Our university laboratory studies how a human-like knee changes the way a machine walks.
We need small two-legged walking robots, legs with a short trunk and no arms, that students can run on a bench.

1. Volume: two robots a year.
2. Storage: standing upright, a robot fits a case 500 mm high with a floor of 150 x 150 mm.
3. Mass: no more than 1.6 kg, ready to run.
4. Walking: straight ahead on a flat, dry indoor floor, in steps of at least 25 mm. It must be able to stand balanced on one foot during each step. It need not turn.
5. Knee: it bends from straight to at least 90 degrees. As in a person, its centre of rotation moves rearward on the thigh, by at least 15 mm over the full bend, so that our cameras can follow it.
6. Trunk: for balance studies, a mass above the hips leans at least 45 degrees forward, independently of the legs.
7. Power: no tether. It runs for at least 10 minutes on the packs we already own: lithium iron phosphate, 9.9 V (10.8 V full), 850 mAh, 20.5 x 29.5 x 65 mm, 65 g. Students change packs without tools.
8. Handling: one switch cuts the power to every drive. Students lift the robot by hand, and it will tip over now and then; the electronics must be guarded against that.
9. Price: we aim at 6,000 euros a robot, parts and labour together.
10. Maker: a general prototype workshop with machine tools, printers, welding, gear cutting and sheet-metal equipment. Outside suppliers offer castings, mouldings, heat treatment, coatings, springs, circuit boards and catalogue drives.

## Design

**What one foot has to carry**

1. I size the joints for the full 1.6 kg, or 16 N, on one leg. A servo's lasting torque is taken as a third of its stall torque on a full pack.
   - Hip roll: the weight acts 24 mm inboard of the joint's axis, so 16 N x 24 mm = 0.38 N m.
   - Ankle pitch: the mass over the toe's flat edge gives 16 N x 44 mm = 0.70 N m, briefly.
   - Knee, bent 32 degrees with the weight over the ankle: its turning centre is 20 mm ahead, so it needs 0.32 N m.

**Only the axes that a straight walk needs**

2. Each leg has hip roll, hip pitch, knee, ankle pitch and ankle roll; the trunk has one pitch axis. That makes eleven. Hip yaw would add two servos and height for turns that nobody asks for.
3. The legs stand 62 mm apart. Rolling hips and ankles by 6.5 degrees moves the pelvis 240 x sin 6.5° = 27 mm sideways. The standing foot reaches from 7.5 to 61.5 mm off the midline, and its roll axis lies at 21 mm, close under the swayed weight.
4. Ankles and trunk use a 1.37 N m serial servo: 1.33 N m peak and 0.44 N m lasting at 10.8 V. At hip roll 0.44 would leave only 0.06 N m over the static 0.38 for moving the other leg, so four larger servos go to the hips, with 2.92 N m peak and 0.97 N m lasting.

**A knee whose centre moves**

5. A pin joint is cheapest, but its centre stays put. Two rolling cams would move it, but need matched profiles and something to hold them together. I choose a crossed four-bar: two outer links run from thigh front to shank rear, and a central crank from thigh rear to shank front. Flat plates and round pins make most of it.
6. The crank is 35.6 mm between pivots and the links 37.1 mm. A crank swing of 75 degrees bends the knee by 109 degrees, and the turning centre moves 20 mm rearward and 9 mm up on the thigh.
7. The cross pin runs in bronze bushes about 35 mm apart, which hold the shank against sideways tilt. The links have ball bearings.

**Driving the crank inside a narrow thigh**

8. At 32 degrees of bend the knee turns 1.74 times as fast as the crank, so the crank needs 0.32 x 1.74 = 0.56 N m. The small servo's 0.44 is too little. The hip servo has enough, but its smallest side is 27 mm and the thigh plates are 19 mm apart.
9. A 22 mm brushed motor lies across the thigh instead, with three spur stages: 52/12 x 60/12 x 48/12 = 86.7. At 0.43 A lasting, the crank gets 0.43 x 0.025 x 86.7 x 0.78 = 0.73 N m; at the driver's 0.85 A limit, 1.44 N m.
10. The second stage's wheel is acetal. At the limit its teeth carry 0.092 N m / 3 mm = 31 N, which is why the current is capped. The other wheels and the layshaft are 42CrMo4; the step pinion is bronze and serves as its own bush.
11. Rubber stops end the swing at both ends. A straight knee rests on its pad, because there the linkage leaves only 0.73 / 2.76 = 0.26 N m lasting.

**Structure for two robots a year**

12. Milled brackets would fit the servos closely, but the price aim favours laser-cut 5052 sheet of 1, 1.5 and 2 mm. Folds scatter, so each U is 0.5 mm wider than its servo or horns. The driven side is screwed first, and a shim fills the measured gap on the other.
13. The feet are ABS, milled from block with pockets at toe and heel. Four feet a year cannot pay for a mould.
14. Reamed holes, pilots and dowels line up the thigh plates. The hip posts' pilots take the hip's torque: 2.92 N m / 31.8 mm = 92 N on each of two posts.

**Trunk, packs and wiring**

15. A 44 g steel weight stands on a 7 mm tube above the trunk servo. At 52 degrees forward it moves about 90 mm, which shifts a 1.2 kg robot's centre of mass by 44 x 90 / 1200 = 3.3 mm. It trims the balance; the ankles do the rest.
16. At lasting torque the left side draws 2.0 A at the hip, 0.8 at the ankle, 0.43 at the knee, 0.4 at the trunk and 0.1 for logic: 3.7 A. One pack for both sides would last about 7 minutes. Two packs, one a side, give 0.85 / 3.7 h = 13.8 minutes.
17. The packs stand in open pockets. In a fall only their leads would hold them there, and a torn lead can short, so a hook-and-loop strap closes over each pack, at the cost of one more move when packs are changed. It runs under the pack, out through a slot in the holder's outer wall and up outside that wall, which ties the pack to the holder. Sideways blows go into the pocket's walls, but these cover only 33 of the pack's 65 mm. In a forward fall the bare part can strike the floor, so the holder's front wall must be raised past it before release. I assume a jolt of ten times the pack's weight along the pocket: it pulls with 0.065 x 9.81 x 10 = 6.4 N, and the closure's 10 x 26 mm hold 13 N at a cautious 0.05 N/mm², or about twenty times the weight. The trunk servo's lead swings about 2 mm from the right holder's inner wall. There the strap lies in a notch, 1 mm behind the wall's face, so the lead clears it. The controller lies between two back plates, and a strip along the top is the handle.
18. The ankle's lead is tied to a hip spacer and to the shank spacer, so that its loop opens rearward, clear of the crank. Hip leads pass behind the pelvis cover's wings.

**Making**

- Brackets and plates: laser-cut, bearing and pilot holes reamed, then folded where needed.
- Spacers, crank core, stop block and knee wheel: acetal, turned or milled.
- Pins: turned 42CrMo4 with ground journals. Gears: hobbed; the layshaft is hardened.
- Hip posts: turned 7075. Pillar, stop posts and collars: turned 6061.
- Bought: nine servos, two motors, bearings, angle sensors, dowels, fasteners and pack straps.

**Assembly and service**

1. Centre the servos and fit their horns.
2. Stack the crank loose on its dowel, press in shaft and cross pin, then tighten its screws.
3. Build up the inner thigh plate with motor, layshaft, pillar, crank and stop; close it with the outer plate and add the outside gears.
4. Slide the shank on to the cross pin, fit the outer knee plate, then links and collars.
5. Add ankle, foot and hip. Fit the roll servos in their beam, put the chassis plate on top, and hang each leg on its roll servo.
6. Fit the pelvis cover while its screws are still open from above, then deck, back plates, trunk and pack holders.
7. Plug in and tie the leads, set the zeros, thread the straps through their holders, insert the packs and close the straps.

For service, a leg comes off at the six screws of its roll fork, once its leads are unplugged and the pelvis cover, whose boards stand before the front screws, is off.

**Check against the brief**

- Volume, two a year: met; no piece needs a mould or die.
- Case: met; 436 mm high, 123 mm wide over the feet, about 106 mm deep.
- Mass, 1.6 kg: estimated at 1.2 kg, possibly up to 1.4; to be weighed.
- Steps of 25 mm, balanced on one foot: planned at 30 mm; to be tested.
- Knee: met; 109 degrees, with 20 mm of rearward travel.
- Trunk lean: met; 52 degrees forward.
- Ten minutes: 13.8 by calculation; to be tested. Packs change without tools: met.
- One switch for all drives: met; it cuts both drive rails.
- Lifting and tipping over: the top strip is the grip, a rear frame guards the controller, the pelvis cover guards the knee drivers, and straps hold the packs with 13 N against 6.4 N at the assumed jolt (point 17); all four to be tested. The packs' bare fronts stay open until the holders' walls are raised.
- Price: not costed, so 6,000 euros isn't shown; bought parts, boards and workshop hours must be added up before release. Sheet parts, catalogue servos and plain spur gears serve it.

**What I accept**

- The knees' inner collars are 5 mm apart. Beyond about 1.5 degrees of inward hip roll, the other leg must roll too.
- There are no brakes; without power the robot folds on to its rubber stops.
- Play at the straight knee is estimated at 1.7 degrees, so straight standing relies on the pad.
- Bolt upright, it tips backward at an estimated 7 degrees, so it should stand leaning slightly forward.
- The trunk leans only 8 degrees back, because the top strip stands close behind the rod.
- The ankle servos' plugs bear 1 A, but both servos stalled draw 2.4 A. So the controller reads their lead at a shunt and holds it to 1 A rms over 2 s.

**To do next**

1. Raise the front wall of both pack holders from 38 to at least 70 mm, past the packs' tops.
2. Tip the first robot over forward, backward and sideways, and see that both packs stay in and their leads stay whole. No student runs it before that.
3. Add up the price of parts, boards and workshop hours, and compare it with 6,000 euros before release.

design.py (build123d, millimetres) builds the pieces and their assembly, and ends with product, the parts list, where each made piece names the folder of its shop programs. Part 1 of 3:

FILE: design.py
"""Small research biped: eleven axes, serial servos at hips, ankles and torso, geared crossed four-bar knees."""
import math

from build123d import *


# ---------------------------------------------------------------- stock and fastenings
THIN, SHEET, THICK = 1.0, 1.5, 2.0  # aluminium sheet; the inside bend radius is one thickness
M2, M25, M3 = 2.0, 2.5, 3.0
CLEAR = {M2: 2.2, M25: 2.7, M3: 3.4}
PITCH = {M2: 0.4, M25: 0.45, M3: 0.5}
PAN_HEAD = {M2: (4.0, 1.6), M25: (5.0, 2.1)}  # ISO 7045
NUT = {M2: (4.0, 1.6), M25: (5.0, 2.0)}  # ISO 4032
SUNK_HEAD, SINK, SUNK_L, LONG_SUNK_L = 5.6, 6.6, 6, 20  # ISO 10642 M2.5 and its countersink
SUNK_BY = (SINK - SUNK_HEAD) / 2
ROUND_NUT, ROUND_NUT_SLOT = (6, 2.5), (1.2, 1)  # DIN 546 M3
CLINCH_HOLE, CLINCH_SHANK, CLINCH_D, CLINCH_H = 4.2, 0.9, 6.3, 1.5  # self-clinching nut M2.5; the standoff takes the same hole
STUD_L, STANDOFF_L = 8, 6  # self-clinching, M2.5
CLIP_GROOVE, CLIP_D, CLIP_T = 2.3, 6, 0.6  # DIN 6799
TIE_W, TIE_T, TIE_HEAD = 2.5, 1, (5, 3.6, 4.7)
LEAD_IN = 0.3
PRESS, SLIP, RUNNING, END_PLAY = 0.02, 0.02, 0.03, 0.15
SPACER_D, SPACER_THREAD = 5.5, 9.5
# Each folded U is U_PLAY wider inside than its servo or horns, for two bends that scatter by 0.25 each. The servo is screwed to the flange on its driven side;
# then a shim is slid into the gap on the idler's side. Shims are drawn as the nominal gap, and cut from the sheet that fills the measured one within 0.1.
U_PLAY = 0.5
U_SHIFT = U_PLAY / 2  # of the servo from the middle of its U
SHIM_HEEL = 0.3  # from the end of a bend to the shim

# ---------------------------------------------------------------- servos
SERVO_L, SERVO_H, SERVO_W, SERVO_NOSE = 41, 21, 30.5, 10.5  # Kondo KRS-2552; the axis lies SERVO_NOSE from one end
SERVO_ROWS, SERVO_HOLE_Y, SERVO_SEAMS = (-8, 28), 8, (1.6, -9.4)
SERVO_SOCKETS, SERVO_SLOT, SERVO_SLOT_Z = [(14, 4.5), (14, -4.5)], (5.5, 2.2), -3.8
HIP_SERVO_L, HIP_SERVO_H, HIP_SERVO_W, HIP_SERVO_NOSE = 37, 27, 32.5, 10
HIP_SERVO_ROWS, HIP_SERVO_HOLE_Y, HIP_SERVO_SEAMS = (0, 24.5), 11, (10.5, -10.5)
HIP_SERVO_SOCKETS = [(12, 6), (12, -6)]
SERVO_THREAD, OUTPUT_D, OUTPUT_SEAT, IDLER_BOSS = 6, 6, 6, 5
HORN_D, HORN_PCD, HORN_T, HIP_HORN_T, HORN_WEB = 16, 12, 4, 3, 1
CASE_EDGE = 0.5  # the cases' edges are broken
HORN_FACE, HIP_HORN_FACE = 19.75, 19.5  # from the servo's middle
HORN_NOTCH, EAR_TOP = 3.7, 2.6  # radius round the horn's centre screw, and how far an ear reaches past the axis
HORN_SCREWS = [(-HORN_PCD / 2, 0), (HORN_PCD / 2, 0), (0, -HORN_PCD / 2)]
PLUG, HIP_PLUG, PLUG_IN = (6, 3, 5), (9.5, 3.8, 6.5), 2  # JST ZH and JST EH
PACK_VOLTS, FULL_PACK = 9.9, 10.8
SERVO_VOLTS, SERVO_RATING, HIP_SERVO_RATING = 11.1, (1.37, 430), (3.0, 500)  # N m at stall, degrees a second unloaded
SERVO_AMPS, HIP_SERVO_AMPS = 1.2, 3.0  # at stall on full packs, with gears of 75 %
ANKLE_AMPS, ANKLE_SHUNT = 2 * SERVO_AMPS, 20  # both servos of an ankle hang on one lead; milliohms

# ---------------------------------------------------------------- axes
LEG_X = 31
ANKLE_ROLL_U, ANKLE_ROLL_Z = -10, 22.5  # u runs outward from the middle of a leg
CAP_RISE, FORK_DROP = 13.5, 15
ANKLE_Z = ANKLE_ROLL_Z + CAP_RISE + FORK_DROP
KNEE_Z = 140  # datum of all leg plates, whose points are (y, height above it)
HIP_Y, HIP_Z = 4.5, 228.5
HIP_CAP_RISE, ROLL_DROP = 16.5, 17.5
ROLL_U, ROLL_Y = -7, 16
ROLL_X, ROLL_Z = LEG_X + ROLL_U, HIP_Z + HIP_CAP_RISE + ROLL_DROP
DECK_Z, CRADLE_DROP = 296, 17.5
TORSO_Y, TORSO_Z = -3, DECK_Z + CRADLE_DROP

# ---------------------------------------------------------------- foot and ankle
PAD_T = 1
FOOT_IN, FOOT_OUT, HEEL_OUT = -13.5, 40.5, 35  # from the roll axis
FOOT_FLOOR, FOOT_TOP, FOOT_GAP, FOOT_WALL = 4.5, 19, 23.5, 3
TOE_Y, TOE_R, TOE_RISE, TOE_CREST = -44, 14, 60, -30  # the toe curls up from TOE_Y
HEEL_Y, HEEL_CREST, HEEL_R = 36.5, 28, 3
TOE_POCKET_Y, TOE_POCKET_R = -50, 4.5
TOE_FLOOR, HEEL_FLOOR = 4, 3  # heights of the pockets' floors
SOLE_HOLES = [(x, y) for x in (-6, 10) for y in (-13, 13)]
SOLE_WINDOW_X, SOLE_WINDOW, PAD_WINDOW = 2, (17, 17, 3.5), (23, 33, 3.5)
FLOOR_WINDOW, HEEL_POCKET_Y = [(18, -20, 3.5), (32.5, -20, 3.5), (32.5, -3, 3.5), (18, 26, 3.5)], 25.5
SOLE_DROP = ANKLE_ROLL_Z - FOOT_FLOOR
ANKLE_HOLES = [(x, y) for x in (-16.6, 16.6) for y in (-9.5, 9.5)]
ANKLE_WINDOW = (24, 15, 3)


def polar(centre, radius, angle):
    return centre[0] + radius * math.cos(math.radians(angle)), centre[1] + radius * math.sin(math.radians(angle))


# ---------------------------------------------------------------- knee drive
MODULE_1, PINION_1, WHEEL_1 = 0.3, 12, 52  # motor pinion and step wheel
MODULE_2, PINION_2, WHEEL_2 = 0.5, 12, 60  # step pinion and white wheel
MODULE_3, PINION_3, WHEEL_3 = 0.5, 12, 48  # layshaft and crank gear
SHIFT, BACKLASH, GEAR_W, PINION_W = 0.3, 0.04, 5, 5.5  # pinions are shifted out and wheels in; the backlash comes off each gear of a pair
LAST_BACKLASH = 0.015  # off layshaft and crank gear, whose play the linkage magnifies at the knee
CRANK_ANGLE, STEP_ANGLE, MOTOR_ANGLE = -52, 80, 182  # crank shaft and step axle as seen from the layshaft, the motor from the step axle
LAYSHAFT = (10, 21.5)
STEP = polar(LAYSHAFT, MODULE_2 * (PINION_2 + WHEEL_2) / 2, STEP_ANGLE)
MOTOR = polar(STEP, MODULE_1 * (PINION_1 + WHEEL_1) / 2, MOTOR_ANGLE)
MOTOR_D, MOTOR_L, MOTOR_CAP, MOTOR_SEAM = 22, 30, 2, 4.5
TERMINAL_R, TERMINAL, TERMINAL_ANGLE = 8.2, (4.4, 7, 2), 150  # potted in black compound
MOTOR_BOSS, MOTOR_BOSS_H, MOTOR_PCD, MOTOR_SHAFT, MOTOR_REACH = 7, 1, 12, 1.5, 6
MOTOR_PINION_W, MOTOR_PINION_BORE = 4.5, MOTOR_SHAFT + SLIP
MOTOR_PINION_Z = MOTOR_REACH - MOTOR_PINION_W  # flush with the shaft's end
MOTOR_HOLES = [polar(MOTOR, MOTOR_PCD / 2, a) for a in (90, 270)]
STEP_W, STEP_SEAT, STEP_PLAY, STEP_BORE, STEP_AXLE_L = 1.8, 3.5, 0.1, 2.05, 12
STEP_WINDOW_D, STEP_WINDOWS = 3, [polar((0, 0), 4.5, 72 * k) for k in range(5)]
WHEEL_U, WHEEL_SQUARE, STUB_END = -13.5, 3.5, 1  # the wheel's face toward the thigh
WHEEL_POCKET_D, WHEEL_POCKET_DEPTH, WHEEL_POCKETS = 7, 3.8, [polar((0, 0), 8.5, 60 * k) for k in range(6)]  # toward the thigh
KNEE_RATIO, KNEE_EFFICIENCY = WHEEL_1 / PINION_1 * WHEEL_2 / PINION_2 * WHEEL_3 / PINION_3, 0.78  # three meshes and the bushes
MOTOR_VOLTS, MOTOR_RPM, MOTOR_OHMS, MOTOR_TORQUE = 24, 9000, 11, 0.025  # unloaded; N m for each ampere
KNEE_AMPS, KNEE_RATED_AMPS = 0.85, 0.43  # the driver's limit, at which the acetal teeth bear 32 N/mm2, and the lasting current

# ---------------------------------------------------------------- knee linkage
THIGH_FRONT = (-9, 5.5)
THIGH_REAR = polar(LAYSHAFT, MODULE_3 * (PINION_3 + WHEEL_3) / 2, CRANK_ANGLE)
SHANK_FRONT, SHANK_REAR = (-11.5, -8.2), (19.5, -18.3)
PIN_D, CRANK_SHAFT_D, CRANK_FLAT = 3, 4, 3.5
CRANK_SHOULDER_D, CRANK_SHOULDER_T, CRANK_TAPER = 6, 1.5, 1
JOURNAL_D = PIN_D - RUNNING  # runs in a bronze bush
PIN_BODY, PIN_FLANGE, PIN_FLANGE_T, PIN_THREAD = 4.4, 6.5, 0.8, 4
CROSS_PIN_L, CROSS_PIN_SEAT = 50, 4.5
BEARING, BIG_BEARING = (3, 6, 7.2), (5, 8, 9.2)  # bore, outside, flange: MF63ZZ and MF85ZZ
BEARING_W, FLANGE_T, BEARING_FIT = 2.5, 0.6, 0.005  # seats N7, the links' journals g6; a bush has the outside of an MF63
SEAT, BIG_SEAT, BUSH_SEAT = BEARING[1] - BEARING_FIT, BIG_BEARING[1] - BEARING_FIT, BEARING[1]
THIGH_U, LINK_U, CORE_T = 9.5, 20.6, 3  # inner faces of thigh plates and outer links
KNEE_U = SERVO_W / 2 + SHEET
CRANK_U = CORE_T / 2 + THICK
RACE_U = THIGH_U - FLANGE_T
CRANK_EYE, CRANK_HUB, CRANK_SWING = 4.5, 5, 75
TAIL_L, TAIL_R, TAIL_ROOT, TAIL_HOLLOW = 20, 3, 6.5, 6  # the crank's tail meets the buffer at the end of the swing
BUFFER_D, BUFFER_T, BUFFER_BORE, PILLAR_D = 16, 5, 5.3, 6.5  # a rubber ring, stretched into the pillar's groove
CRANK_ARM = CRANK_ANGLE + 180 + 14.5 * 360 / WHEEL_3  # a tooth gap faces the pinion
GEAR_SCREW_R, GEAR_SCREW_ANGLE = 7.5, 28
GEAR_SCREWS = [polar(THIGH_REAR, GEAR_SCREW_R, CRANK_ARM + k * GEAR_SCREW_ANGLE) for k in (-1, 1)]
CRANK_GEAR_HOLES = [polar((0, 0), GEAR_SCREW_R, k * GEAR_SCREW_ANGLE) for k in (-1, 1)]
DOWEL_D, DOWEL_L = 2, 10  # takes the knee's torque from the gear into the crank, 190 N
DOWEL = polar(THIGH_REAR, GEAR_SCREW_R, CRANK_ARM)
GEAR_WEB, GEAR_RECESS, GEAR_END, GEAR_ARM = 2, 19.6, 0.8, (9.8, 5.9)  # the teeth end at GEAR_END; reach and half width of the arm
GEAR_WINDOW_D, GEAR_WINDOWS = 4.5, [polar((0, 0), 6.4, a) for a in (127, 180, 233)]
CRANK_SCREWS = [(1, -7.4), (8.5, -5.5)]
HEAD_W, HEAD_T, HEAD_FRONT, HEAD_REAR, HEAD_Z = 15, 3, -14, -2, -0.5  # the crank's stop face
STOP_Y, STOP_D, STOP_PAD_T, STOP_POST_H, SPIGOT_D, SPIGOT_L = -7.5, 11.5, 5, 8, 4, 2.4
SPIGOT_SEAT = SPIGOT_L + 0.2
BLOCK_FRONT, BLOCK_REAR, BLOCK_H = -12, 1, 14
BLOCK_CREST, BLOCK_HEEL = -5.5, 5.5  # where its rear slope meets the top, and how high it ends
BLOCK_Z = HEAD_Z + STOP_PAD_T + STOP_POST_H
BLOCK_SCREW, BLOCK_SMALL_SCREW = (-8.5, 17.3), (-8.5, 23.4)
BLOCK_DOWEL, BLOCK_DOWEL_L, PILOT_D, PILOT_L = (-2, 15.3), 8, 4, 1.3  # dowels and the pillar's pilots hold the thigh plates in line
COLLAR_D, COLLAR_L, SMALL_COLLAR_D, SMALL_COLLAR_L = 7.5, 6, 6.5, 3.5
NOSE_D, NOSE_L, RING_D, RING_L, COLLAR_BORE = 4.2, 0.4, 8, 3, 3.1
PIN_END = LINK_U - FLANGE_T + BEARING_W + COLLAR_L
CRANK_SHAFT_END = RACE_U + BEARING_W + END_PLAY + RING_L + SMALL_COLLAR_L
SENSOR_D, SENSOR_T, SENSOR_GAP, SENSOR_EAR, SENSOR_ANGLE = 11, 3, 0.8, 10, 170
SENSOR_SCREW = polar(THIGH_REAR, SENSOR_EAR, SENSOR_ANGLE)

# ---------------------------------------------------------------- shank, thigh and hip
KNEE_SCREWS, SHANK_SPACER = [(-10.5, -18), (12, -24.5)], (16.3, -30.7)
SHANK_SCREWS = [(k * SERVO_HOLE_Y, ANKLE_Z + SERVO_ROWS[1] - KNEE_Z) for k in (-1, 1)]
THIGH_SPACER, PILLAR = (-6.5, 52.3), (21, 27.5)
HIP_SPACERS = [(-6.3, 59.3), (22.5, 45.7), (-8.3, 31.3)]  # the last on the inner side only
HIP = (HIP_Y, HIP_Z - KNEE_Z)
HIP_SLOTS, HIP_SLOT_W = [((6.5, 74), (16.5, 61.5)), ((12.5, 77.5), (21.5, 66.3))], 3.4
WHEEL_SLOT = (4, 27.5), (14.8, 34.2)  # in the inner hip plate, over the white wheel
LEAD_WINDOW = [(0.3, 55.3, 3), (12, 55.3, 2), (12, 61, 2), (4.5, 70.5, 1.5), (0.3, 70.5, 1.5)]  # the motor's plug passes through it
HIP_TIE_U = -15.6
SHANK_TIE_U, SHANK_TIE_ANGLE, TIE_GROOVE = -8, -25, (TIE_W + 0.5, 4.9)  # a tie in a groove of the shank spacer keeps the ankle's lead out of the knee
KNEE_LOOP_U = -12.5  # plane of that lead's loop behind the knee
HIP_CAP_HOLES = [(u, ROLL_Y + y) for u in (-10, 10) for y in (-12, 12)]
HIP_WINDOW = (12, 20, 3)
HIP_SPACER_L = HIP_HORN_FACE - THIGH_U - SHEET
HIP_POST_D, HIP_PILOT_D, HIP_SLEEVE_PLAY = 4.5, 3.5, 0.1  # the metal core of a hip spacer

# ---------------------------------------------------------------- pelvis and torso
CHASSIS_TOP = DECK_Z - SHEET
BEAM_TOP, BEAM_X, BEAM_DEPTH = CHASSIS_TOP - THICK, 39, 9.5
BEAM_REAR = ROLL_Y + (HIP_SERVO_W + U_PLAY) / 2 + SHEET
BEAM_SCREWS = [(k * HIP_SERVO_HOLE_Y, BEAM_TOP - ROLL_Z - HIP_SERVO_ROWS[1]) for k in (-1, 1)]  # from a servo's middle, and down from the top
CHASSIS_X, CHASSIS_FRONT, CHASSIS_REAR = 46.5, 7, 33
CHASSIS_WINDOWS = [(0, 12, 16, 15), (-22.5, 11, 13, 12), (22.5, 11, 13, 12), (0, 26, 68, 5)]  # middle, width and depth
COVER_WINDOWS = [(0, -12.5, 50, 15)]
COVER_Z, COVER_FRONT, COVER_X, COVER_H = 282, -25.7, 52.5, 33.5
WING_FRONT, WING_REAR, WING_H = -15.5, 34, 22
COVER_OPENING = (38.2, -2.5)  # half width and front edge of the roll servos' room
COVER_SCREWS = [(x, y) for x in (-43, 43) for y in (12.3, 21)]  # the rear pair stands before the back plate, where a driver reaches it
COVER_SPACER_L = BEAM_TOP - COVER_Z
BOARD_T = 1.2
DRIVER_X, DRIVER_Z, DRIVER_STAND = 27.8, 264.6, 8
DRIVER_W, DRIVER_H, DRIVER_TAB, DRIVER_TAB_H = 46, 30, 25.5, 22
DRIVER_HOLES = [(x, y) for x in (-20, 20) for y in (-12, 12)]
DRIVER_Y = COVER_FRONT + SHEET + DRIVER_STAND + BOARD_T
DECK_X, DECK_FRONT, DECK_REAR, DECK_FOOT_X = 48.5, -18.2, 9, 37
DECK_HEEL, DECK_STUDS = (38, 15.7), [(-33, 12.2), (33, 12.2)]  # half width and rear edge
DECK_WINDOWS = [(k * 33, 1.5, 14, 8) for k in (-1, 1)]  # under the battery holders
DECK_SPACER_L = CHASSIS_TOP - COVER_Z
CRADLE_HOLES, CRADLE_WINDOW = [(x, y) for y in (-9, 9) for x in (-12, 12)], (15, 15, 3)
HOLDER_X, HOLDER_Y, HOLDER_W, HOLDER_L, HOLDER_H, HOLDER_R = 37.3, -7.5, 25, 34, 38, 3
HOLDER_POCKET, HOLDER_POCKET_R = (21, 30), 4.5
STRAP_W, STRAP_T, STRAP_LAP = 10, 1.2, 26  # hook-and-loop, closed outside the holder's outer wall
STRAP_SEAT, STRAP_SLOT = 3.5, (10.5, 3)  # the strap's groove runs over the holder's screws; width, and height in the outer wall
HOLDER_FLOOR = STRAP_SEAT + STRAP_T + 0.1  # the pack stands on either side of the groove
HOLDER_HOLES = [(-5.5, 0), (5.5, 0)]
BATTERY, BATTERY_R, BATTERY_DOME = (20.5, 29.5, 65), 9, 8
YOKE_RISE = 34
YOKE_Z = TORSO_Z + YOKE_RISE
HUB_D, HUB_T, HUB_BOSS, HUB_H, HUB_PCD, HUB_SCREW_Z = 25, 5, 11.5, 15, 19, 10
HUB_HOLES = [polar((0, 0), HUB_PCD / 2, 45 + 90 * k) for k in range(4)]
ROD_D, ROD_L, ROD_PLAY = 7, 84, 0.03
ROD_BORE = 6  # tube 7 x 0.5
WEIGHT_D, WEIGHT_SEAT, WEIGHT_SEAM, WEIGHT_SCREW_Z = 22, 12, 9, 3.5
WEIGHT_H = 16.5  # top
WEIGHT_HOLE_D, WEIGHT_HOLE_R, WEIGHT_HOLE_DEPTH = 3.5, 7, 4
BACK_Y, BACK_X, BACK_TOP, BACK_FOOT_X, BACK_FOOT_Y = 25.5, 45.5, 392.5, 38, 16
BACK_FOOT_STUDS = [(x, 20) for x in (-32, -12, 12, 32)]
BACK_WINDOW = [(25, 302, 3), (25, 314.5, 3), (39.5, 314.5, 4), (39.5, 353, 4), (27, 353, 3), (27, 386.5, 4)]  # its right half
REAR_WINDOW = (76, 93.5, 4)  # the sockets, the fuses and the start button are reached through it
POST_X, STRIP_Z, STRIP_H, UPPER_POST_Z, LOWER_POST_Z = 41, 389, 8, 380.5, 286
BACK_SPACER_L, CASE_DEPTH, POST_EDGE = 12, 11, 3.5
REAR_Y = BEAM_REAR + BACK_SPACER_L
CASE_W, CASE_H, CASE_TOP, CASE_WALL, CASE_ROOF = 75, 33, 391, 1.2, 3
CASE_SCREWS = [(-33.5, 362), (33.5, 362)]
SWITCH_X, SWITCH_Y, SWITCH_BODY, SWITCH_EARS, SWITCH_TRAVEL = 9, 18.5, (11, 5, 6), 15, 3
IMU_X, IMU_Z, IMU = -8, 372, (20, 16, 3)
CONTROLLER_W, CONTROLLER_H, CONTROLLER_Z = 70, 74, 342
CONTROLLER_HOLES = [(x, y) for x in (-31, 31) for y in (-33, 33)]
CONTROLLER_Y = BACK_Y + STANDOFF_L
# Mouths of the controller's sockets, from its middle: x, y and the way they face; 1 is the left side
CONTROLLER_SOCKETS = {(s, name): (-s * x, y, way if way % 180 else 90 + 90 * s) for s in (1, -1) for name, x, y, way in (
    ("battery", CONTROLLER_W / 2, 11.5, 0), ("cells", CONTROLLER_W / 2, 0.2, 0), ("hip roll", CONTROLLER_W / 2, -12.1, 0), ("hip pitch", CONTROLLER_W / 2, -23.2, 0),
    ("ankle", 19.3, -CONTROLLER_H / 2, 270), ("knee", 9.2, -CONTROLLER_H / 2, 270))}
CONTROLLER_SOCKETS |= {"torso": (0, -CONTROLLER_H / 2, 270), "switch": (-SWITCH_X, CONTROLLER_H / 2, 90), "imu": (-IMU_X, CONTROLLER_H / 2, 90)}
DRIVER_SOCKETS, DRIVER_SOCKET_H = {"bus": (-17.5, 5.9), "motor": (-17.5, 0), "sense": (-17.5, -5.7)}, 6  # upright, on the rear side
SOCKET_DEPTH = {"battery": 13.4, "ankle": 6.1} | dict.fromkeys(("cells", "hip roll", "hip pitch"), 9.2) | dict.fromkeys(("knee", "torso", "switch", "imu"), 6.3)  # from edge to pins: JST VH, EH, XH and PH
SERVO_CORE, HIP_CORE, MOTOR_LEAD, BATTERY_LEAD, SIGNAL_LEAD, CRIMP = 0.95, 1.3, 1.8, 2.2, 1.1, 3.5  # over the insulation: AWG 26, 22, 22, 16 and 28

BOTTOM = (Align.CENTER, Align.CENTER, Align.MIN)
TOP = (Align.CENTER, Align.CENTER, Align.MAX)


# ================================================================ sketch helpers
def chained(corners):
    """A face from corners (start, middle, end) that are arcs or points, joined by straight lines."""
    edges = []
    for (start, middle, end), following in zip(corners, corners[1:] + corners[:1]):
        if (start - end).length > 1e-6:
            edges.append(Edge.make_three_point_arc(start, middle, end))
        if (end - following[0]).length > 1e-6:
            edges.append(Edge.make_line(end, following[0]))
    face = Face(Wire(edges))
    return face if face.normal_at().Z > 0 else -face


def rounded(*points):
    """A polygon through (x, y) or (x, y, corner radius)."""
    corners = []
    for before, here, after in zip(points[-1:] + points[:-1], points, points[1:] + points[:1]):
        p, r = Vector(*here[:2]), here[2] if len(here) > 2 else 0
        a, b = (Vector(*before[:2]) - p).normalized(), (Vector(*after[:2]) - p).normalized()
        half = math.acos(a.dot(b)) / 2
        corners.append((p + a * (r / math.tan(half)), p + (a + b).normalized() * (r / math.sin(half) - r), p + b * (r / math.tan(half))))
    return chained(corners)


def wrapped(*circles):
    """An outline of tangents drawn anticlockwise round circles (centre, radius); a negative radius is a hollow."""
    normals = []
    for (p, r), (q, s) in zip(circles, circles[1:] + circles[:1]):
        normals.append(math.degrees(math.atan2(q[1] - p[1], q[0] - p[0]) - math.acos((r - s) / math.dist(p, q))))
    corners = []
    for (p, r), a, b in zip(circles, normals[-1:] + normals[:-1], normals):
        sweep = (b - a) % 360 if r > 0 else -((a - b) % 360)
        corners.append(tuple(Vector(*polar(p, r, a + sweep * k / 2)) for k in range(3)))
    return chained(corners)


def mirrored(*half):
    """A polygon that is symmetric about its y axis, from its right half."""
    return rounded(*half, *[(-p[0], *p[1:]) for p in reversed(half)])


def box_outline(w, h, r):
    return mirrored((w / 2, -h / 2, r), (w / 2, h / 2, r))


def d_section(d, over_flat):
    """A shaft's section with its flat on +x."""
    x = over_flat - d / 2
    y = math.sqrt(d * d / 4 - x * x)
    return chained([(Vector(x, y), Vector(-d / 2, 0), Vector(x, -y))])


def channel(span, depth, t):
    """Section of a folded U that stands on y = 0, span wide inside."""
    return mirrored((span / 2 + t, 0, 2 * t), (span / 2 + t, depth), (span / 2, depth), (span / 2, t, t))


def angle_section(leg, depth, t):
    """Section of a folded L with its heel at the origin; leg and depth carry their signs."""
    a, b = math.copysign(t, leg), math.copysign(t, depth)
    return rounded((0, 0, 2 * t), (leg, 0), (leg, b), (a, b, t), (a, depth), (0, depth))


def gear_outline(module, teeth, shift, backlash=BACKLASH):
    """Involute teeth, 20 degrees, one of them on +x."""
    pressure = math.radians(20)
    pitch, involute = module * teeth / 2, lambda a: math.tan(a) - a
    base, tip, root = pitch * math.cos(pressure), pitch + module * (1 + shift), pitch - module * (1.25 - shift)
    thick = (module * (math.pi / 2 + 2 * shift * math.tan(pressure)) - backlash) / (2 * pitch) + involute(pressure)
    start = max(base, root)
    flank = [(r, math.degrees(thick - involute(math.acos(min(base / r, 1))))) for r in (start, (2 * start + tip) / 3, tip)]
    corners = []
    for k in range(teeth):
        rising, falling = ([Vector(*polar((0, 0), r, 360 * k / teeth + way * a)) for r, a in flank] for way in (-1, 1))
        feet = [[(Vector(*polar((0, 0), root, 360 * k / teeth + way * flank[0][1])),) * 3] if root < base else [] for way in (-1, 1)]
        corners += [*feet[0], tuple(rising), tuple(reversed(falling)), *feet[1]]
    return chained(corners)


def gear_tip(module, teeth, shift):
    return module * (teeth + 2 + 2 * shift)


def spline_outline():
    return rounded(*[polar((0, 0), OUTPUT_D / 2 - (0.4 if k % 2 else 0.1), 15 * k) for k in range(24)])


def holes(d, points):
    return [Face(Wire.make_circle(d / 2, Plane(origin=(*p, 0)))) for p in points]


def ear(drop, inner, outer, inner_rise, outer_rise):
    """A fork's ear: its foot runs from -inner to outer, and the horn's centre screw drops into its notch."""
    top, tip = drop + EAR_TOP, HORN_PCD / 2 + 2.4
    return rounded((-inner, 0), (outer, 0), (outer, outer_rise, 2), (tip, top, 2), (HORN_NOTCH, top, 1.5), (HORN_NOTCH, drop - HORN_NOTCH, HORN_NOTCH),
                   (-HORN_NOTCH, drop - HORN_NOTCH, HORN_NOTCH), (-HORN_NOTCH, top, 1.5), (-min(inner, tip + 0.5) if inner_rise is None else -tip, top, 2),
                   *([] if inner_rise is None else [(-inner, inner_rise, 2)]))


def folded_u(width, t, flange, flange_holes, web_holes):
    """A U with its web on z = 0 and two equal flanges, which take that width along x with play."""
    size, span = flange.bounding_box(), width + U_PLAY
    with BuildPart() as bracket:
        extrude(Plane.XZ * channel(span, size.max.Y + 1, t), amount=size.size.X, both=True)
        extrude(Plane.YZ * flange, amount=span, both=True, mode=Mode.INTERSECT)
        extrude([Plane.YZ * h for h in holes(CLEAR[M2], flange_holes)], amount=span, both=True, mode=Mode.SUBTRACT)
        extrude(web_holes, amount=t, mode=Mode.SUBTRACT)
    return bracket.part


def flange_shim(flange, t, flange_holes):
    """It has the flange's outline, and ends short of the bend."""
    with BuildPart() as shim:
        extrude(flange, amount=U_PLAY)
        with Locations((0, 2 * t + SHIM_HEEL)):
            Box(3 * SERVO_L, SERVO_L, 4 * U_PLAY, align=(Align.CENTER, Align.MAX, Align.CENTER), mode=Mode.SUBTRACT)
        extrude(holes(CLEAR[M2], flange_holes), amount=U_PLAY, mode=Mode.SUBTRACT)
    return shim.part


def horn_holes(x, y):
    return [(x + a, y + b) for a, b in HORN_SCREWS]


def make_horn_shim():
    """Between an idler and a fork's ear, for all four kinds of fork; the horn's axis is its origin."""
    with BuildPart() as shim:
        with BuildSketch():
            Circle(HORN_D / 2)
            add(Pos(0, -HORN_D) * ear(HORN_D, HORN_D, HORN_D, HORN_D / 2, HORN_D / 2), mode=Mode.INTERSECT)
            add(holes(CLEAR[M2], HORN_SCREWS), mode=Mode.SUBTRACT)
        extrude(amount=U_PLAY)
    return shim.part


# ================================================================ foot and ankle
def foot_outline():
    """The foot from the side, before its middle is cut away."""
    heel_of_toe = (TOE_Y - TOE_R * math.tan(math.radians(TOE_RISE / 2)), PAD_T)
    return rounded((*heel_of_toe, TOE_R), (HEEL_Y, PAD_T, HEEL_R), (HEEL_CREST, FOOT_TOP, 2), (TOE_CREST, FOOT_TOP, 4), (*polar(heel_of_toe, 10.5, 180 - TOE_RISE), 1.5))


def foot_taper():
    """What the outer edge loses from the toe to the narrower heel."""
    return rounded((FOOT_OUT, -FOOT_GAP), (FOOT_OUT + 1, -FOOT_GAP), (FOOT_OUT + 1, HEEL_Y), (HEEL_OUT, HEEL_Y), (HEEL_OUT, FOOT_GAP))


def toe_pocket():
    left, right, rear = FOOT_IN + FOOT_WALL, FOOT_OUT - FOOT_WALL, -FOOT_GAP - FOOT_WALL
    return rounded(*[(x, y, TOE_POCKET_R) for x, y in ((left, TOE_POCKET_Y), (right, TOE_POCKET_Y), (right, rear), (left, rear))])


def heel_pocket():
    """It runs out through the heel's slope."""
    left, right, rear = FOOT_IN + FOOT_WALL, HEEL_OUT - FOOT_WALL, HEEL_Y + TOE_POCKET_R
    return rounded(*[(x, y, TOE_POCKET_R) for x, y in ((left, HEEL_POCKET_Y), (right, HEEL_POCKET_Y), (right, rear), (left, rear))])


def floor_windows():
    return [Pos(SOLE_WINDOW_X, 0) * box_outline(*SOLE_WINDOW), rounded(*FLOOR_WINDOW)]


def make_left_foot():
    with BuildPart() as foot:
        extrude(Plane.YZ.offset(FOOT_IN) * foot_outline(), amount=FOOT_OUT - FOOT_IN)
        with Locations((0, 0, FOOT_FLOOR)):
            Box(3 * FOOT_OUT, 2 * FOOT_GAP, FOOT_TOP, align=BOTTOM, mode=Mode.SUBTRACT)  # room for the roll servo
        extrude([foot_taper(), *floor_windows(), Pos(Z=TOE_FLOOR) * toe_pocket(), Pos(Z=HEEL_FLOOR) * heel_pocket()], amount=FOOT_TOP, mode=Mode.SUBTRACT)
        with Locations(*[Plane((x, y, PAD_T), z_dir=(0, 0, -1)) for x, y in SOLE_HOLES]):
            CounterSinkHole(CLEAR[M25] / 2, SINK / 2, counter_sink_angle=90)
    return foot.part


def make_right_foot():
    with BuildPart() as foot:
        add(make_left_foot())
        mirror(about=Plane.YZ, mode=Mode.REPLACE)
    return foot.part


SOLE_PAD_END = HEEL_Y - 5


def make_left_sole_pad():
    centre = (TOE_Y, TOE_R + PAD_T)
    outer, inner = ([polar(centre, r, -90 - TOE_RISE * k / 2) for k in range(3)] for r in (TOE_R + PAD_T, TOE_R))
    with BuildPart() as pad:
        with BuildSketch(Plane.YZ.offset(FOOT_IN)):
            with BuildLine():
                Polyline(outer[0], (SOLE_PAD_END, 0), (SOLE_PAD_END, PAD_T), inner[0])
                ThreePointArc(*inner)
                Line(inner[2], outer[2])
                ThreePointArc(*outer)
            make_face()
        extrude(amount=FOOT_OUT - FOOT_IN)
        extrude([foot_taper(), Pos(SOLE_WINDOW_X, 0) * box_outline(*PAD_WINDOW), floor_windows()[1]], amount=PAD_T, mode=Mode.SUBTRACT)  # the foot's screws are reached through the first window
    return pad.part


def make_right_sole_pad():
    with BuildPart() as pad:
        add(make_left_sole_pad())
        mirror(about=Plane.YZ, mode=Mode.REPLACE)
    return pad.part


def make_sole_bracket():
    return folded_u(2 * HORN_FACE, THIN, ear(SOLE_DROP, 10.5, 17, 17, 9), horn_holes(0, SOLE_DROP),
                    holes(CLINCH_HOLE, [(y, x) for x, y in SOLE_HOLES]) + [Pos(0, SOLE_WINDOW_X) * box_outline(*SOLE_WINDOW)])


ANKLE_CAP_SCREWS = [(x + ANKLE_ROLL_U, CAP_RISE - SERVO_HOLE_Y) for x in SERVO_ROWS]


def ankle_cap_flange():
    end, lug = SERVO_L / 2, ANKLE_CAP_SCREWS[1][0]
    return mirrored((end, 0), (end, 8.2, 2.4), (lug - 2.6, 8.2, 2.4), (lug - 2.6, 5, 0.7))


def make_ankle_cap():
    return folded_u(SERVO_W, THIN, ankle_cap_flange(), ANKLE_CAP_SCREWS, holes(CLEAR[M2], [(y, x) for x, y in ANKLE_HOLES]) + [Rot(0, 0, 90) * box_outline(*ANKLE_WINDOW)])


def make_ankle_shim():
    return flange_shim(ankle_cap_flange(), THIN, ANKLE_CAP_SCREWS)


def make_ankle_fork():
    """Its shim lies on +x; the web's holes are centred under the servo."""
    web = [Pos(-U_SHIFT, 0) * hole for hole in holes(CLEAR[M2], ANKLE_HOLES) + [box_outline(*ANKLE_WINDOW)]]
    return folded_u(2 * HORN_FACE, THIN, ear(FORK_DROP, 13, 13, 5, 5), horn_holes(0, FORK_DROP), web)


# ================================================================ shank and knee
def make_shank_plate():
    with BuildPart() as plate:
        extrude(rounded((-11.5, -64, 2), (10.8, -64, 2), (10.8, -60, 3), (20, -31.5, 4), (19.8, -27, 3), (14.5, -21, 3), (-6, -14.5, 3), (-13.8, -14.5, 2)), amount=SHEET)
        with BuildSketch():
            with Locations((-3.3, -40.5)):
                SlotOverall(32, 4.2, rotation=90)
            add(rounded((3.2, -25, 1), (3.4, -38.7, 1), (11, -38.2, 1), (12.4, -29.5, 1)))
            add(rounded((3.5, -43.2, 1), (3.7, -53.5, 0.7), (5.7, -53.5, 0.7), (9.4, -43.2, 1)))
            add(holes(CLEAR[M2], SHANK_SCREWS) + holes(CLEAR[M25], [SHANK_SPACER, *KNEE_SCREWS]))
        extrude(amount=SHEET, mode=Mode.SUBTRACT)
    return plate.part


def make_knee_plate():
    with BuildPart() as plate:
        extrude(wrapped((SHANK_FRONT, 5.3), ((-14.8, -19.2), 1.8), ((-8.5, -25.2), -4), ((13, -22), 6.3), (SHANK_REAR, 4.6), ((5, -4), -7.5)), amount=THICK)
        extrude(holes(BUSH_SEAT, [SHANK_FRONT]) + holes(PIN_D, [SHANK_REAR]) + holes(CLEAR[M25], KNEE_SCREWS), amount=THICK, mode=Mode.SUBTRACT)
    return plate.part


def make_outer_link():
    with BuildPart() as link:
        extrude(wrapped((THIGH_FRONT, 4.8), ((-7, 2.5), 6.6), ((-2.5, -13.5), -6), (SHANK_REAR, 4.8)), amount=THICK)
        extrude(holes(SEAT, [THIGH_FRONT, SHANK_REAR]), amount=THICK, mode=Mode.SUBTRACT)
    return link.part


# The tail's upper flank runs TAIL_R beside a ray from the crank shaft, and touches the buffer when the crank has swung through its range
TAIL_ANGLE = math.degrees(math.atan2(PILLAR[1] - THIGH_REAR[1], PILLAR[0] - THIGH_REAR[0]) - math.asin((TAIL_R + BUFFER_D / 2) / math.dist(PILLAR, THIGH_REAR))) - CRANK_SWING
TAIL_TIP = polar(THIGH_REAR, TAIL_L, TAIL_ANGLE)
CRANK_BACK = [(SHANK_FRONT, CRANK_EYE), (CRANK_SCREWS[1], CRANK_EYE), ((25, -6.5), -TAIL_HOLLOW), (TAIL_TIP, TAIL_R),
              (polar(polar(THIGH_REAR, TAIL_ROOT, TAIL_ANGLE), TAIL_R + TAIL_HOLLOW, TAIL_ANGLE + 90), -TAIL_HOLLOW), (THIGH_REAR, CRANK_HUB)]  # the same on plates and core
CRANK_BOLTS = [*CRANK_SCREWS, TAIL_TIP]


def make_crank_plate():
    """The shaft enters from either face, as the leg is a left or a right one; the cross pin always from +z."""
    with BuildPart() as plate:
        extrude(wrapped(*CRANK_BACK, ((-0.5, SHANK_FRONT[1] + CRANK_EYE + 3), -3)), amount=THICK)
        extrude(holes(DOWEL_D, [DOWEL]) + holes(CLEAR[M2], GEAR_SCREWS + CRANK_BOLTS), amount=THICK, mode=Mode.SUBTRACT)
        with Locations((*THIGH_REAR, THICK), Plane((*THIGH_REAR, 0), z_dir=(0, 0, -1))):
            CounterSinkHole(CRANK_SHAFT_D / 2, CRANK_SHAFT_D / 2 + LEAD_IN, counter_sink_angle=90)
        with Locations((*SHANK_FRONT, THICK)):
            CounterSinkHole(CROSS_PIN_SEAT / 2, CROSS_PIN_SEAT / 2 + LEAD_IN, counter_sink_angle=90)
    return plate.part


def core_outline():
    return wrapped(*CRANK_BACK, ((2.5, HEAD_Z + 3), -3), ((HEAD_FRONT + 0.5, HEAD_Z - 0.5), 0.5))


def head_outline():
    return rounded((HEAD_FRONT, HEAD_Z - HEAD_T, 0.5), (HEAD_REAR, HEAD_Z - HEAD_T, 0.5), (HEAD_REAR, HEAD_Z, 0.5), (HEAD_FRONT, HEAD_Z, 0.5))


CORE_BORE = 4.7


def make_crank_core():
    with BuildPart() as core:
        extrude(core_outline(), amount=CORE_T / 2, both=True)
        extrude(head_outline(), amount=HEAD_W / 2, both=True)
        extrude(holes(CORE_BORE, [SHANK_FRONT, THIGH_REAR]) + holes(CLEAR[M2], [DOWEL, *GEAR_SCREWS, *CRANK_BOLTS]), amount=CORE_T, both=True, mode=Mode.SUBTRACT)
    return core.part


def block_outline():
    top = BLOCK_Z + BLOCK_H
    return rounded((BLOCK_FRONT, BLOCK_Z), (BLOCK_REAR, BLOCK_Z), (BLOCK_REAR, BLOCK_Z + BLOCK_HEEL), (BLOCK_CREST, top), (BLOCK_FRONT, top))


def make_stop_block():
    with BuildPart() as block:
        extrude(block_outline(), amount=THIGH_U, both=True)
        extrude(holes(M25, [BLOCK_SCREW]) + holes(M2, [BLOCK_SMALL_SCREW]) + holes(DOWEL_D - PRESS, [BLOCK_DOWEL]), amount=THIGH_U, both=True, mode=Mode.SUBTRACT)
        with Locations(Plane((STOP_Y, BLOCK_Z, 0), z_dir=(0, -1, 0))):
            Hole(SPIGOT_D / 2, SPIGOT_SEAT)
    return block.part


def turned(profile):
    """A piece turned about z from its half section, given as (diameter, z)."""
    with BuildPart() as piece:
        revolve(Plane.XZ * rounded(*[(d / 2, z) for d, z in profile]), Axis.Z)
    return piece.part


def step(d, start, end, first=0.0, last=0.0):
    """One diameter of a turned profile, with a chamfer at either end."""
    return ([(d - 2 * first, start)] if first else []) + [(d, start + first), (d, end - last)] + ([(d - 2 * last, end)] if last else [])


def bored(outside, bore, lead_in=0.0):
    """The half section round a bore, which has its lead-in at the upper end."""
    low, high = outside[0][1], outside[-1][1]
    return [(bore, low), *outside, *([(bore + 2 * lead_in, high)] if lead_in else []), (bore, high - lead_in)]


KNURL_D = SPIGOT_D + 0.08  # the spigot is knurled
STOP_POST = step(STOP_D, 0, STOP_POST_H, LEAD_IN, LEAD_IN) + step(KNURL_D, STOP_POST_H, STOP_POST_H + SPIGOT_L, 0, LEAD_IN)
COLLAR = step(COLLAR_D, 0, COLLAR_L - NOSE_L, 0.5, LEAD_IN) + step(NOSE_D, COLLAR_L - NOSE_L, COLLAR_L)  # the nose bears on the inner ring alone
SMALL_COLLAR = step(SMALL_COLLAR_D, 0, SMALL_COLLAR_L, LEAD_IN, LEAD_IN)
RING = step(RING_D, 0, RING_L - NOSE_L, LEAD_IN, LEAD_IN) + step(NOSE_D, RING_L - NOSE_L, RING_L)
COLLAR_SCREW_Z, COLLAR_SCREW_ANGLES = (COLLAR_L - NOSE_L) / 2, (0, -90)


def make_stop_post():
    return turned(bored(STOP_POST, 0))


def make_stop_pad():
    """The extension stop, cut from the knee buffer's sheet of 70 Shore A."""
    with BuildPart() as pad:
        Cylinder(STOP_D / 2, STOP_PAD_T, align=BOTTOM)
    return pad.part


def with_set_screw(body, thread, z, angles=(0,)):
    with BuildPart() as piece:
        add(body)
        for angle in angles:
            extrude([Rot(0, 0, angle) * (Plane.YZ * h) for h in holes(thread, [(0, z)])], amount=body.bounding_box().max.X, mode=Mode.SUBTRACT)
    return piece.part


def make_collar():
    return with_set_screw(turned(bored(COLLAR, COLLAR_BORE)), M3, COLLAR_SCREW_Z, COLLAR_SCREW_ANGLES)


def make_small_collar():
    return with_set_screw(turned(bored(SMALL_COLLAR, COLLAR_BORE)), M2, SMALL_COLLAR_L / 2)


def make_crank_ring():
    return turned(bored(RING, COLLAR_BORE))

def tube(outside, bore, length):
    with BuildPart() as piece:
        Cylinder(outside / 2, length, align=BOTTOM)
        Hole(bore / 2)
    return piece.part


BUSH = step(BEARING[2], 0, FLANGE_T) + step(BUSH_SEAT + PRESS, FLANGE_T, BEARING_W, 0, 0.2)


def make_knee_bush():
    """Greased bronze, for the pivots that rock under the gears' or the leg's full load; the flange lies on z = 0."""
    return turned(bored(BUSH, PIN_D))


def link_pin(inside, outside):
    """A stud through plates that reach from u = inside to outside. A nut draws its flange on to them, and the link's bearing slides on up to its nose."""
    start, flange, nose = inside - ROUND_NUT[1] - 0.7, outside + PIN_FLANGE_T, LINK_U - FLANGE_T
    body = step(PIN_BODY, flange, nose, 0, (PIN_BODY - NOSE_D) / 2) if nose - flange > 1 else step(NOSE_D, flange, nose)
    return (step(M3, start, start + PIN_THREAD, LEAD_IN) + step(PIN_D - SLIP, start + PIN_THREAD, outside) + step(PIN_FLANGE, outside, flange) + body
            + step(PIN_D - BEARING_FIT, nose, PIN_END, 0, LEAD_IN))


THIGH_PIN, SHANK_PIN = link_pin(THIGH_U, THIGH_U + SHEET + THIN), link_pin(KNEE_U, KNEE_U + THICK)
CROSS_SHOULDER = KNEE_U - FLANGE_T - END_PLAY / 2
CROSS_PIN = (step(JOURNAL_D, -CROSS_PIN_L / 2, -CROSS_SHOULDER, LEAD_IN) + step(PIN_BODY, -CROSS_SHOULDER, -CRANK_U - LEAD_IN) + step(CROSS_PIN_SEAT + PRESS, -CRANK_U, CRANK_U)
             + step(PIN_FLANGE, CRANK_U, CRANK_U + PIN_FLANGE_T) + step(PIN_BODY, CRANK_U + PIN_FLANGE_T, CROSS_SHOULDER) + step(JOURNAL_D, CROSS_SHOULDER, CROSS_PIN_L / 2, 0, LEAD_IN))


def make_thigh_pin():
    return turned(bored(THIGH_PIN, 0))


def make_shank_pin():
    return turned(bored(SHANK_PIN, 0))


def make_cross_pin():
    """Pressed into the crank up to its flange; its ends run in the knee plates, which take the leg's sideways tilt 35 apart."""
    return turned(bored(CROSS_PIN, 0))


# ================================================================ knee gearing
# The layshaft is hardened. The other steel gears are toughened to 32 HRC and bear 770 N/mm2 for good; at rated torque the first mesh has 510 and the last 740.
# All three meshes, the step axle and the bushes are greased at assembly with a PTFE grease that acetal bears.
JOURNAL_END = RACE_U + BEARING_W
PINION_END = CRANK_U + GEAR_W
PINION_NECK, RELIEF_D, RELIEF_W = 5.8, 4.8, 6  # the hob runs out in the relief
RELIEF_START = PINION_END - PINION_W - RELIEF_W
FLOATING_U = END_PLAY - RACE_U  # both shafts lie between the flanges of their bearings
GROOVE_W = CLIP_T + 0.05
WHEEL_END = WHEEL_U - GEAR_W
PINION_SHAFT = (step(PIN_D, WHEEL_END - GROOVE_W - STUB_END, WHEEL_END, 0.2) + step(BIG_BEARING[0] - BEARING_FIT, WHEEL_END, FLOATING_U, LEAD_IN)
                + step(PINION_NECK, FLOATING_U, PINION_END - PINION_W) + step(gear_tip(MODULE_3, PINION_3, SHIFT), PINION_END - PINION_W, PINION_END)
                + step(NOSE_D, PINION_END, RACE_U) + step(JOURNAL_D, RACE_U, JOURNAL_END, 0, LEAD_IN))
# A pilot lines up the bores of gear and plates, a taper leads on to the press seat, and the shoulder stops on the gear's web
CRANK_SEAT_START, CRANK_SEAT_END = -CRANK_U, CRANK_U + GEAR_WEB
CRANK_SHAFT = (step(JOURNAL_D, -JOURNAL_END, FLOATING_U, LEAD_IN) + step(CRANK_SHAFT_D - SLIP, FLOATING_U, CRANK_SEAT_START - CRANK_TAPER, 0.2)
               + step(CRANK_SHAFT_D + PRESS, CRANK_SEAT_START, CRANK_SEAT_END) + step(CRANK_SHOULDER_D, CRANK_SEAT_END, CRANK_SEAT_END + CRANK_SHOULDER_T)
               + step(NOSE_D, CRANK_SEAT_END + CRANK_SHOULDER_T, RACE_U) + step(JOURNAL_D, RACE_U, CRANK_SHAFT_END, 0, LEAD_IN))
CRANK_FLAT_END = -THIGH_U + SENSOR_GAP + SENSOR_T + 0.7
STEP_L = HIP_SPACER_L - 2 * STEP_PLAY
STEP_TEETH = STEP_L - STEP_W - STEP_PLAY
STEP_PINION = step(gear_tip(MODULE_2, PINION_2, SHIFT), 0, STEP_TEETH) + step(STEP_SEAT + PRESS, STEP_TEETH, STEP_L, 0, STEP_PLAY)


def make_motor_pinion():
    """Slid on by hand and bonded with retaining compound, so that no press force passes the motor's bearings; the 21 mN m at the driver's limit shear the bond with 1.4 N/mm2."""
    with BuildPart() as pinion:
        extrude(gear_outline(MODULE_1, PINION_1, SHIFT), amount=MOTOR_PINION_W)
        with Locations(-Plane.XY):
            CounterSinkHole(MOTOR_PINION_BORE / 2, MOTOR_PINION_BORE / 2 + LEAD_IN, counter_sink_angle=90)
    return pinion.part


def make_step_wheel():
    with BuildPart() as wheel:
        extrude(gear_outline(MODULE_1, WHEEL_1, -SHIFT), amount=STEP_W)
        extrude(holes(STEP_WINDOW_D, STEP_WINDOWS), amount=STEP_W, mode=Mode.SUBTRACT)
        with Locations((0, 0, STEP_W)):
            CounterSinkHole(STEP_SEAT / 2, STEP_SEAT / 2 + LEAD_IN, counter_sink_angle=90)
    return wheel.part


def make_step_pinion():
    """Bronze, so that it is its own bush; the step wheel is pressed on up to its teeth."""
    with BuildPart() as pinion:
        add(turned(bored(STEP_PINION, STEP_BORE, LEAD_IN)))
        with BuildSketch():
            Circle(PINION_NECK)
            add(gear_outline(MODULE_2, PINION_2, SHIFT), mode=Mode.SUBTRACT)
        extrude(amount=STEP_TEETH, mode=Mode.SUBTRACT)
    return pinion.part


def make_knee_wheel():
    with BuildPart() as wheel:
        extrude(gear_outline(MODULE_2, WHEEL_2, -SHIFT), amount=GEAR_W)
        Box(WHEEL_SQUARE, WHEEL_SQUARE, GEAR_W, align=BOTTOM, mode=Mode.SUBTRACT)
        extrude(holes(WHEEL_POCKET_D, WHEEL_POCKETS), amount=WHEEL_POCKET_DEPTH, mode=Mode.SUBTRACT)
    return wheel.part


SHAFT_SQUARE = WHEEL_SQUARE + 0.04


def make_pinion_shaft():
    with BuildPart() as shaft:
        add(turned(bored(PINION_SHAFT, 0)))
        with BuildSketch(Plane.XY.offset(PINION_END - PINION_W)):
            Circle(PINION_NECK)
            add(gear_outline(MODULE_3, PINION_3, SHIFT, LAST_BACKLASH), mode=Mode.SUBTRACT)
        extrude(amount=PINION_W, mode=Mode.SUBTRACT)
        with BuildSketch(Plane.XY.offset(RELIEF_START)):
            Circle(PINION_NECK)
            Circle(RELIEF_D / 2, mode=Mode.SUBTRACT)
        extrude(amount=RELIEF_W, mode=Mode.SUBTRACT)
        with BuildSketch(Plane.XY.offset(WHEEL_U)):
            Circle(PINION_NECK)
            Rectangle(SHAFT_SQUARE, SHAFT_SQUARE, mode=Mode.SUBTRACT)
        extrude(amount=-GEAR_W, mode=Mode.SUBTRACT)  # the square that drives the wheel
        with BuildSketch(Plane.XY.offset(WHEEL_END)):
            Circle(PINION_NECK)
            Circle(CLIP_GROOVE / 2, mode=Mode.SUBTRACT)
        extrude(amount=-GROOVE_W, mode=Mode.SUBTRACT)  # groove for the clip, DIN 6799
    return shaft.part


def gear_sector():
    """What is kept of the crank gear: the half whose teeth work, on the left leg or the right, and the arm that is screwed to the crank."""
    (reach, half), far = GEAR_ARM, GEAR_RECESS
    return Rot(0, 0, -90) * mirrored((far, -far), (far, GEAR_END), (half, GEAR_END, 3.5), (half, reach, 3))


def gear_recess():
    return wrapped(((0, 0), GEAR_RECESS / 2), ((GEAR_ARM[0] / 2, 0), GEAR_RECESS / 2))


def make_crank_gear():
    with BuildPart() as gear:
        extrude(gear_outline(MODULE_3, WHEEL_3, -SHIFT, LAST_BACKLASH), amount=GEAR_W)
        extrude(gear_sector(), amount=GEAR_W, mode=Mode.INTERSECT)
        extrude(Plane.XY.offset(GEAR_WEB) * gear_recess(), amount=GEAR_W, mode=Mode.SUBTRACT)
        with Locations((0, 0, GEAR_WEB)):
            CounterSinkHole(CRANK_SHAFT_D / 2, CRANK_SHAFT_D / 2 + LEAD_IN, counter_sink_angle=90)
        extrude(holes(M2, CRANK_GEAR_HOLES) + holes(DOWEL_D - PRESS, [(GEAR_SCREW_R, 0)]) + holes(GEAR_WINDOW_D, GEAR_WINDOWS), amount=GEAR_WEB, mode=Mode.SUBTRACT)
    return gear.part


def make_crank_shaft():
    with BuildPart() as shaft:
        add(turned(bored(CRANK_SHAFT, 0)))
        with Locations((CRANK_FLAT - CRANK_SHAFT_D / 2, 0, CRANK_FLAT_END)):
            Box(CRANK_SHAFT_D, CRANK_SHAFT_D * 2, JOURNAL_END, align=(Align.MIN, Align.CENTER, Align.MAX), mode=Mode.SUBTRACT)  # flat for the angle sensor
    return shaft.part


# ================================================================ thigh and hip
THIGH_CHIN = ((-2.5, 4.5), 10)


def thigh_plate(own_holes):
    with BuildPart() as plate:
        extrude(wrapped((HIP_SPACERS[0], 3.4), ((-8.3, 20), 4), THIGH_CHIN, ((20.8, 2), 5), ((21.8, 46.3), 4.2)), amount=SHEET)
        extrude(holes(CLEAR[M25], [THIGH_SPACER, BLOCK_SCREW]) + holes(CLEAR[M2], [BLOCK_SMALL_SCREW]) + holes(HIP_PILOT_D, HIP_SPACERS[:2]), amount=SHEET, mode=Mode.SUBTRACT)
        extrude(holes(PIN_D, [THIGH_FRONT]) + holes(BUSH_SEAT, [THIGH_REAR]) + holes(PILOT_D, [PILLAR]) + holes(DOWEL_D, [BLOCK_DOWEL]) + own_holes, amount=SHEET, mode=Mode.SUBTRACT)
    return plate.part


def make_inner_thigh_plate():
    return thigh_plate(holes(BIG_SEAT, [LAYSHAFT]) + holes(DOWEL_D - PRESS, [STEP]) + holes(MOTOR_BOSS, [MOTOR])
                       + holes(CLEAR[M2], MOTOR_HOLES + [SENSOR_SCREW]) + holes(HIP_PILOT_D, HIP_SPACERS[2:]))


def make_outer_thigh_plate():
    return thigh_plate(holes(BUSH_SEAT, [LAYSHAFT]) + holes(MOTOR_D + 0.4, [MOTOR]))


def make_thigh_cheek():
    with BuildPart() as cheek:
        extrude(wrapped(((-10.8, 19.3), 1.5), THIGH_CHIN, ((8, -1), 3), ((6.5, 7), 3), ((-4.5, 18.8), 2)), amount=THIN)
        extrude(holes(PIN_D, [THIGH_FRONT]) + holes(CLEAR[M25], [BLOCK_SCREW]), amount=THIN, mode=Mode.SUBTRACT)
    return cheek.part


def hip_plate(lower_edge, own_holes, own_slots):
    """It ends in an ear like a fork's, which leaves the horn's upper half bare."""
    rear, front = ([((HIP[0] + k * HORN_PCD / 2, HIP[1]), EAR_TOP), ((HIP[0] + k * (HORN_NOTCH + 1.5), HIP[1] + EAR_TOP - 1.5), 1.5)][::k] for k in (1, -1))
    with BuildPart() as plate:
        extrude(wrapped(*rear, (HIP, -HORN_NOTCH), *front, ((8.5, 72), 17.5), *lower_edge, ((20.2, 68), 6)), amount=SHEET)
        with BuildSketch():
            for start, end in HIP_SLOTS + own_slots:
                SlotArc(Edge.make_line(start, end), HIP_SLOT_W)
            add(holes(CLEAR[M2], horn_holes(*HIP)) + holes(HIP_PILOT_D, HIP_SPACERS[:2]) + own_holes)
        extrude(amount=SHEET, mode=Mode.SUBTRACT)
    return plate.part


def make_inner_hip_plate():
    axle = holes(DOWEL_D, [STEP])
    return hip_plate([((-9.8, 23.5), 2), ((5, 27), 5), ((21.2, 35), 5)], holes(HIP_PILOT_D, HIP_SPACERS[2:]) + axle + [rounded(*LEAD_WINDOW)], [WHEEL_SLOT])


def make_outer_hip_plate():
    return hip_plate([(HIP_SPACERS[0], 3.8), (MOTOR, -15.3), (HIP_SPACERS[1], 3.7)], [], [])


HIP_CAP_SCREWS = [(y, HIP_CAP_RISE - HIP_SERVO_HOLE_Y) for y in HIP_SERVO_ROWS]


def hip_cap_flange():
    front, rear = -HIP_SERVO_NOSE + 1, HIP_SERVO_ROWS[1] + 2.7
    return rounded((front, 0), (rear, 0), (rear, 8, 2.4), (rear - 5.4, 8, 2.2), (rear - 5.4, 5, 0.7), (3, 5, 0.7), (3, 8, 2.2), (front, 8, 2))


def make_hip_cap():
    """Its shim lies on +x; the web's holes are centred over the servo."""
    web = holes(CLEAR[M2], [(u - U_SHIFT, y - HIP_Y) for u, y in HIP_CAP_HOLES]) + [Pos(-U_SHIFT, ROLL_Y - HIP_Y) * box_outline(*HIP_WINDOW)]
    return folded_u(HIP_SERVO_W, THIN, hip_cap_flange(), HIP_CAP_SCREWS, web)


def make_hip_shim():
    return flange_shim(hip_cap_flange(), THIN, HIP_CAP_SCREWS)


def make_roll_fork():
    return folded_u(2 * HIP_HORN_FACE, SHEET, ear(ROLL_DROP, 8.8, 21.5, None, 4.5), horn_holes(0, ROLL_DROP),
                    holes(CLEAR[M2], [(y - ROLL_Y, u - ROLL_U) for u, y in HIP_CAP_HOLES]) + [Pos(0, -ROLL_U) * Rot(0, 0, 90) * box_outline(*HIP_WINDOW)])


def tapped_spacer(length):
    """Tapped from both ends."""
    with BuildPart() as spacer:
        Cylinder(SPACER_D / 2, length, align=BOTTOM)
        Hole((M25 - PITCH[M25]) / 2)
        with Locations(Plane.XY.offset(length), -Plane.XY):
            Hole(M25 / 2, SPACER_THREAD)
    return spacer.part


TIE_GROOVE_Z = SERVO_W / 2 + SHANK_TIE_U - TIE_GROOVE[0] / 2


def make_shank_spacer():
    with BuildPart() as spacer:
        add(tapped_spacer(SERVO_W))
        with BuildSketch(Plane.XY.offset(TIE_GROOVE_Z)):
            Circle(SPACER_D)
            Circle(TIE_GROOVE[1] / 2, mode=Mode.SUBTRACT)
        extrude(amount=TIE_GROOVE[0], mode=Mode.SUBTRACT)
    return spacer.part


def make_thigh_spacer():
    return tapped_spacer(2 * THIGH_U)


PILLAR_END = THIGH_U + PILOT_L
THIGH_PILLAR = step(PILOT_D - SLIP, -PILLAR_END, -THIGH_U, 0.2) + step(PILLAR_D, -THIGH_U, THIGH_U, LEAD_IN, LEAD_IN) + step(PILOT_D - SLIP, THIGH_U, PILLAR_END, 0, 0.2)


def make_thigh_pillar():
    """Pilots both thigh plates beside the gear shafts, and carries the knee's buffer in its groove."""
    with BuildPart() as pillar:
        add(turned(bored(THIGH_PILLAR, M25 - PITCH[M25])))
        with Locations(Plane.XY.offset(PILLAR_END), -Plane.XY.offset(-PILLAR_END)):
            Hole(M25 / 2, SPACER_THREAD)
        with BuildSketch():
            Circle(PILLAR_D)
            Circle(SPACER_D / 2, mode=Mode.SUBTRACT)
        extrude(amount=BUFFER_T / 2, both=True, mode=Mode.SUBTRACT)
    return pillar.part


def make_knee_buffer():
    """The flexion stop, of 70 Shore A. When the drives drop out and the robot folds on to it at 350 degrees a second, it gives 2.8 with 190 N
    and the acetal teeth bear 25 to 35 N, where they yield at 60. The crank then runs 10 degrees past its range, and is free for 14."""
    return tube(BUFFER_D, BUFFER_BORE, BUFFER_T)
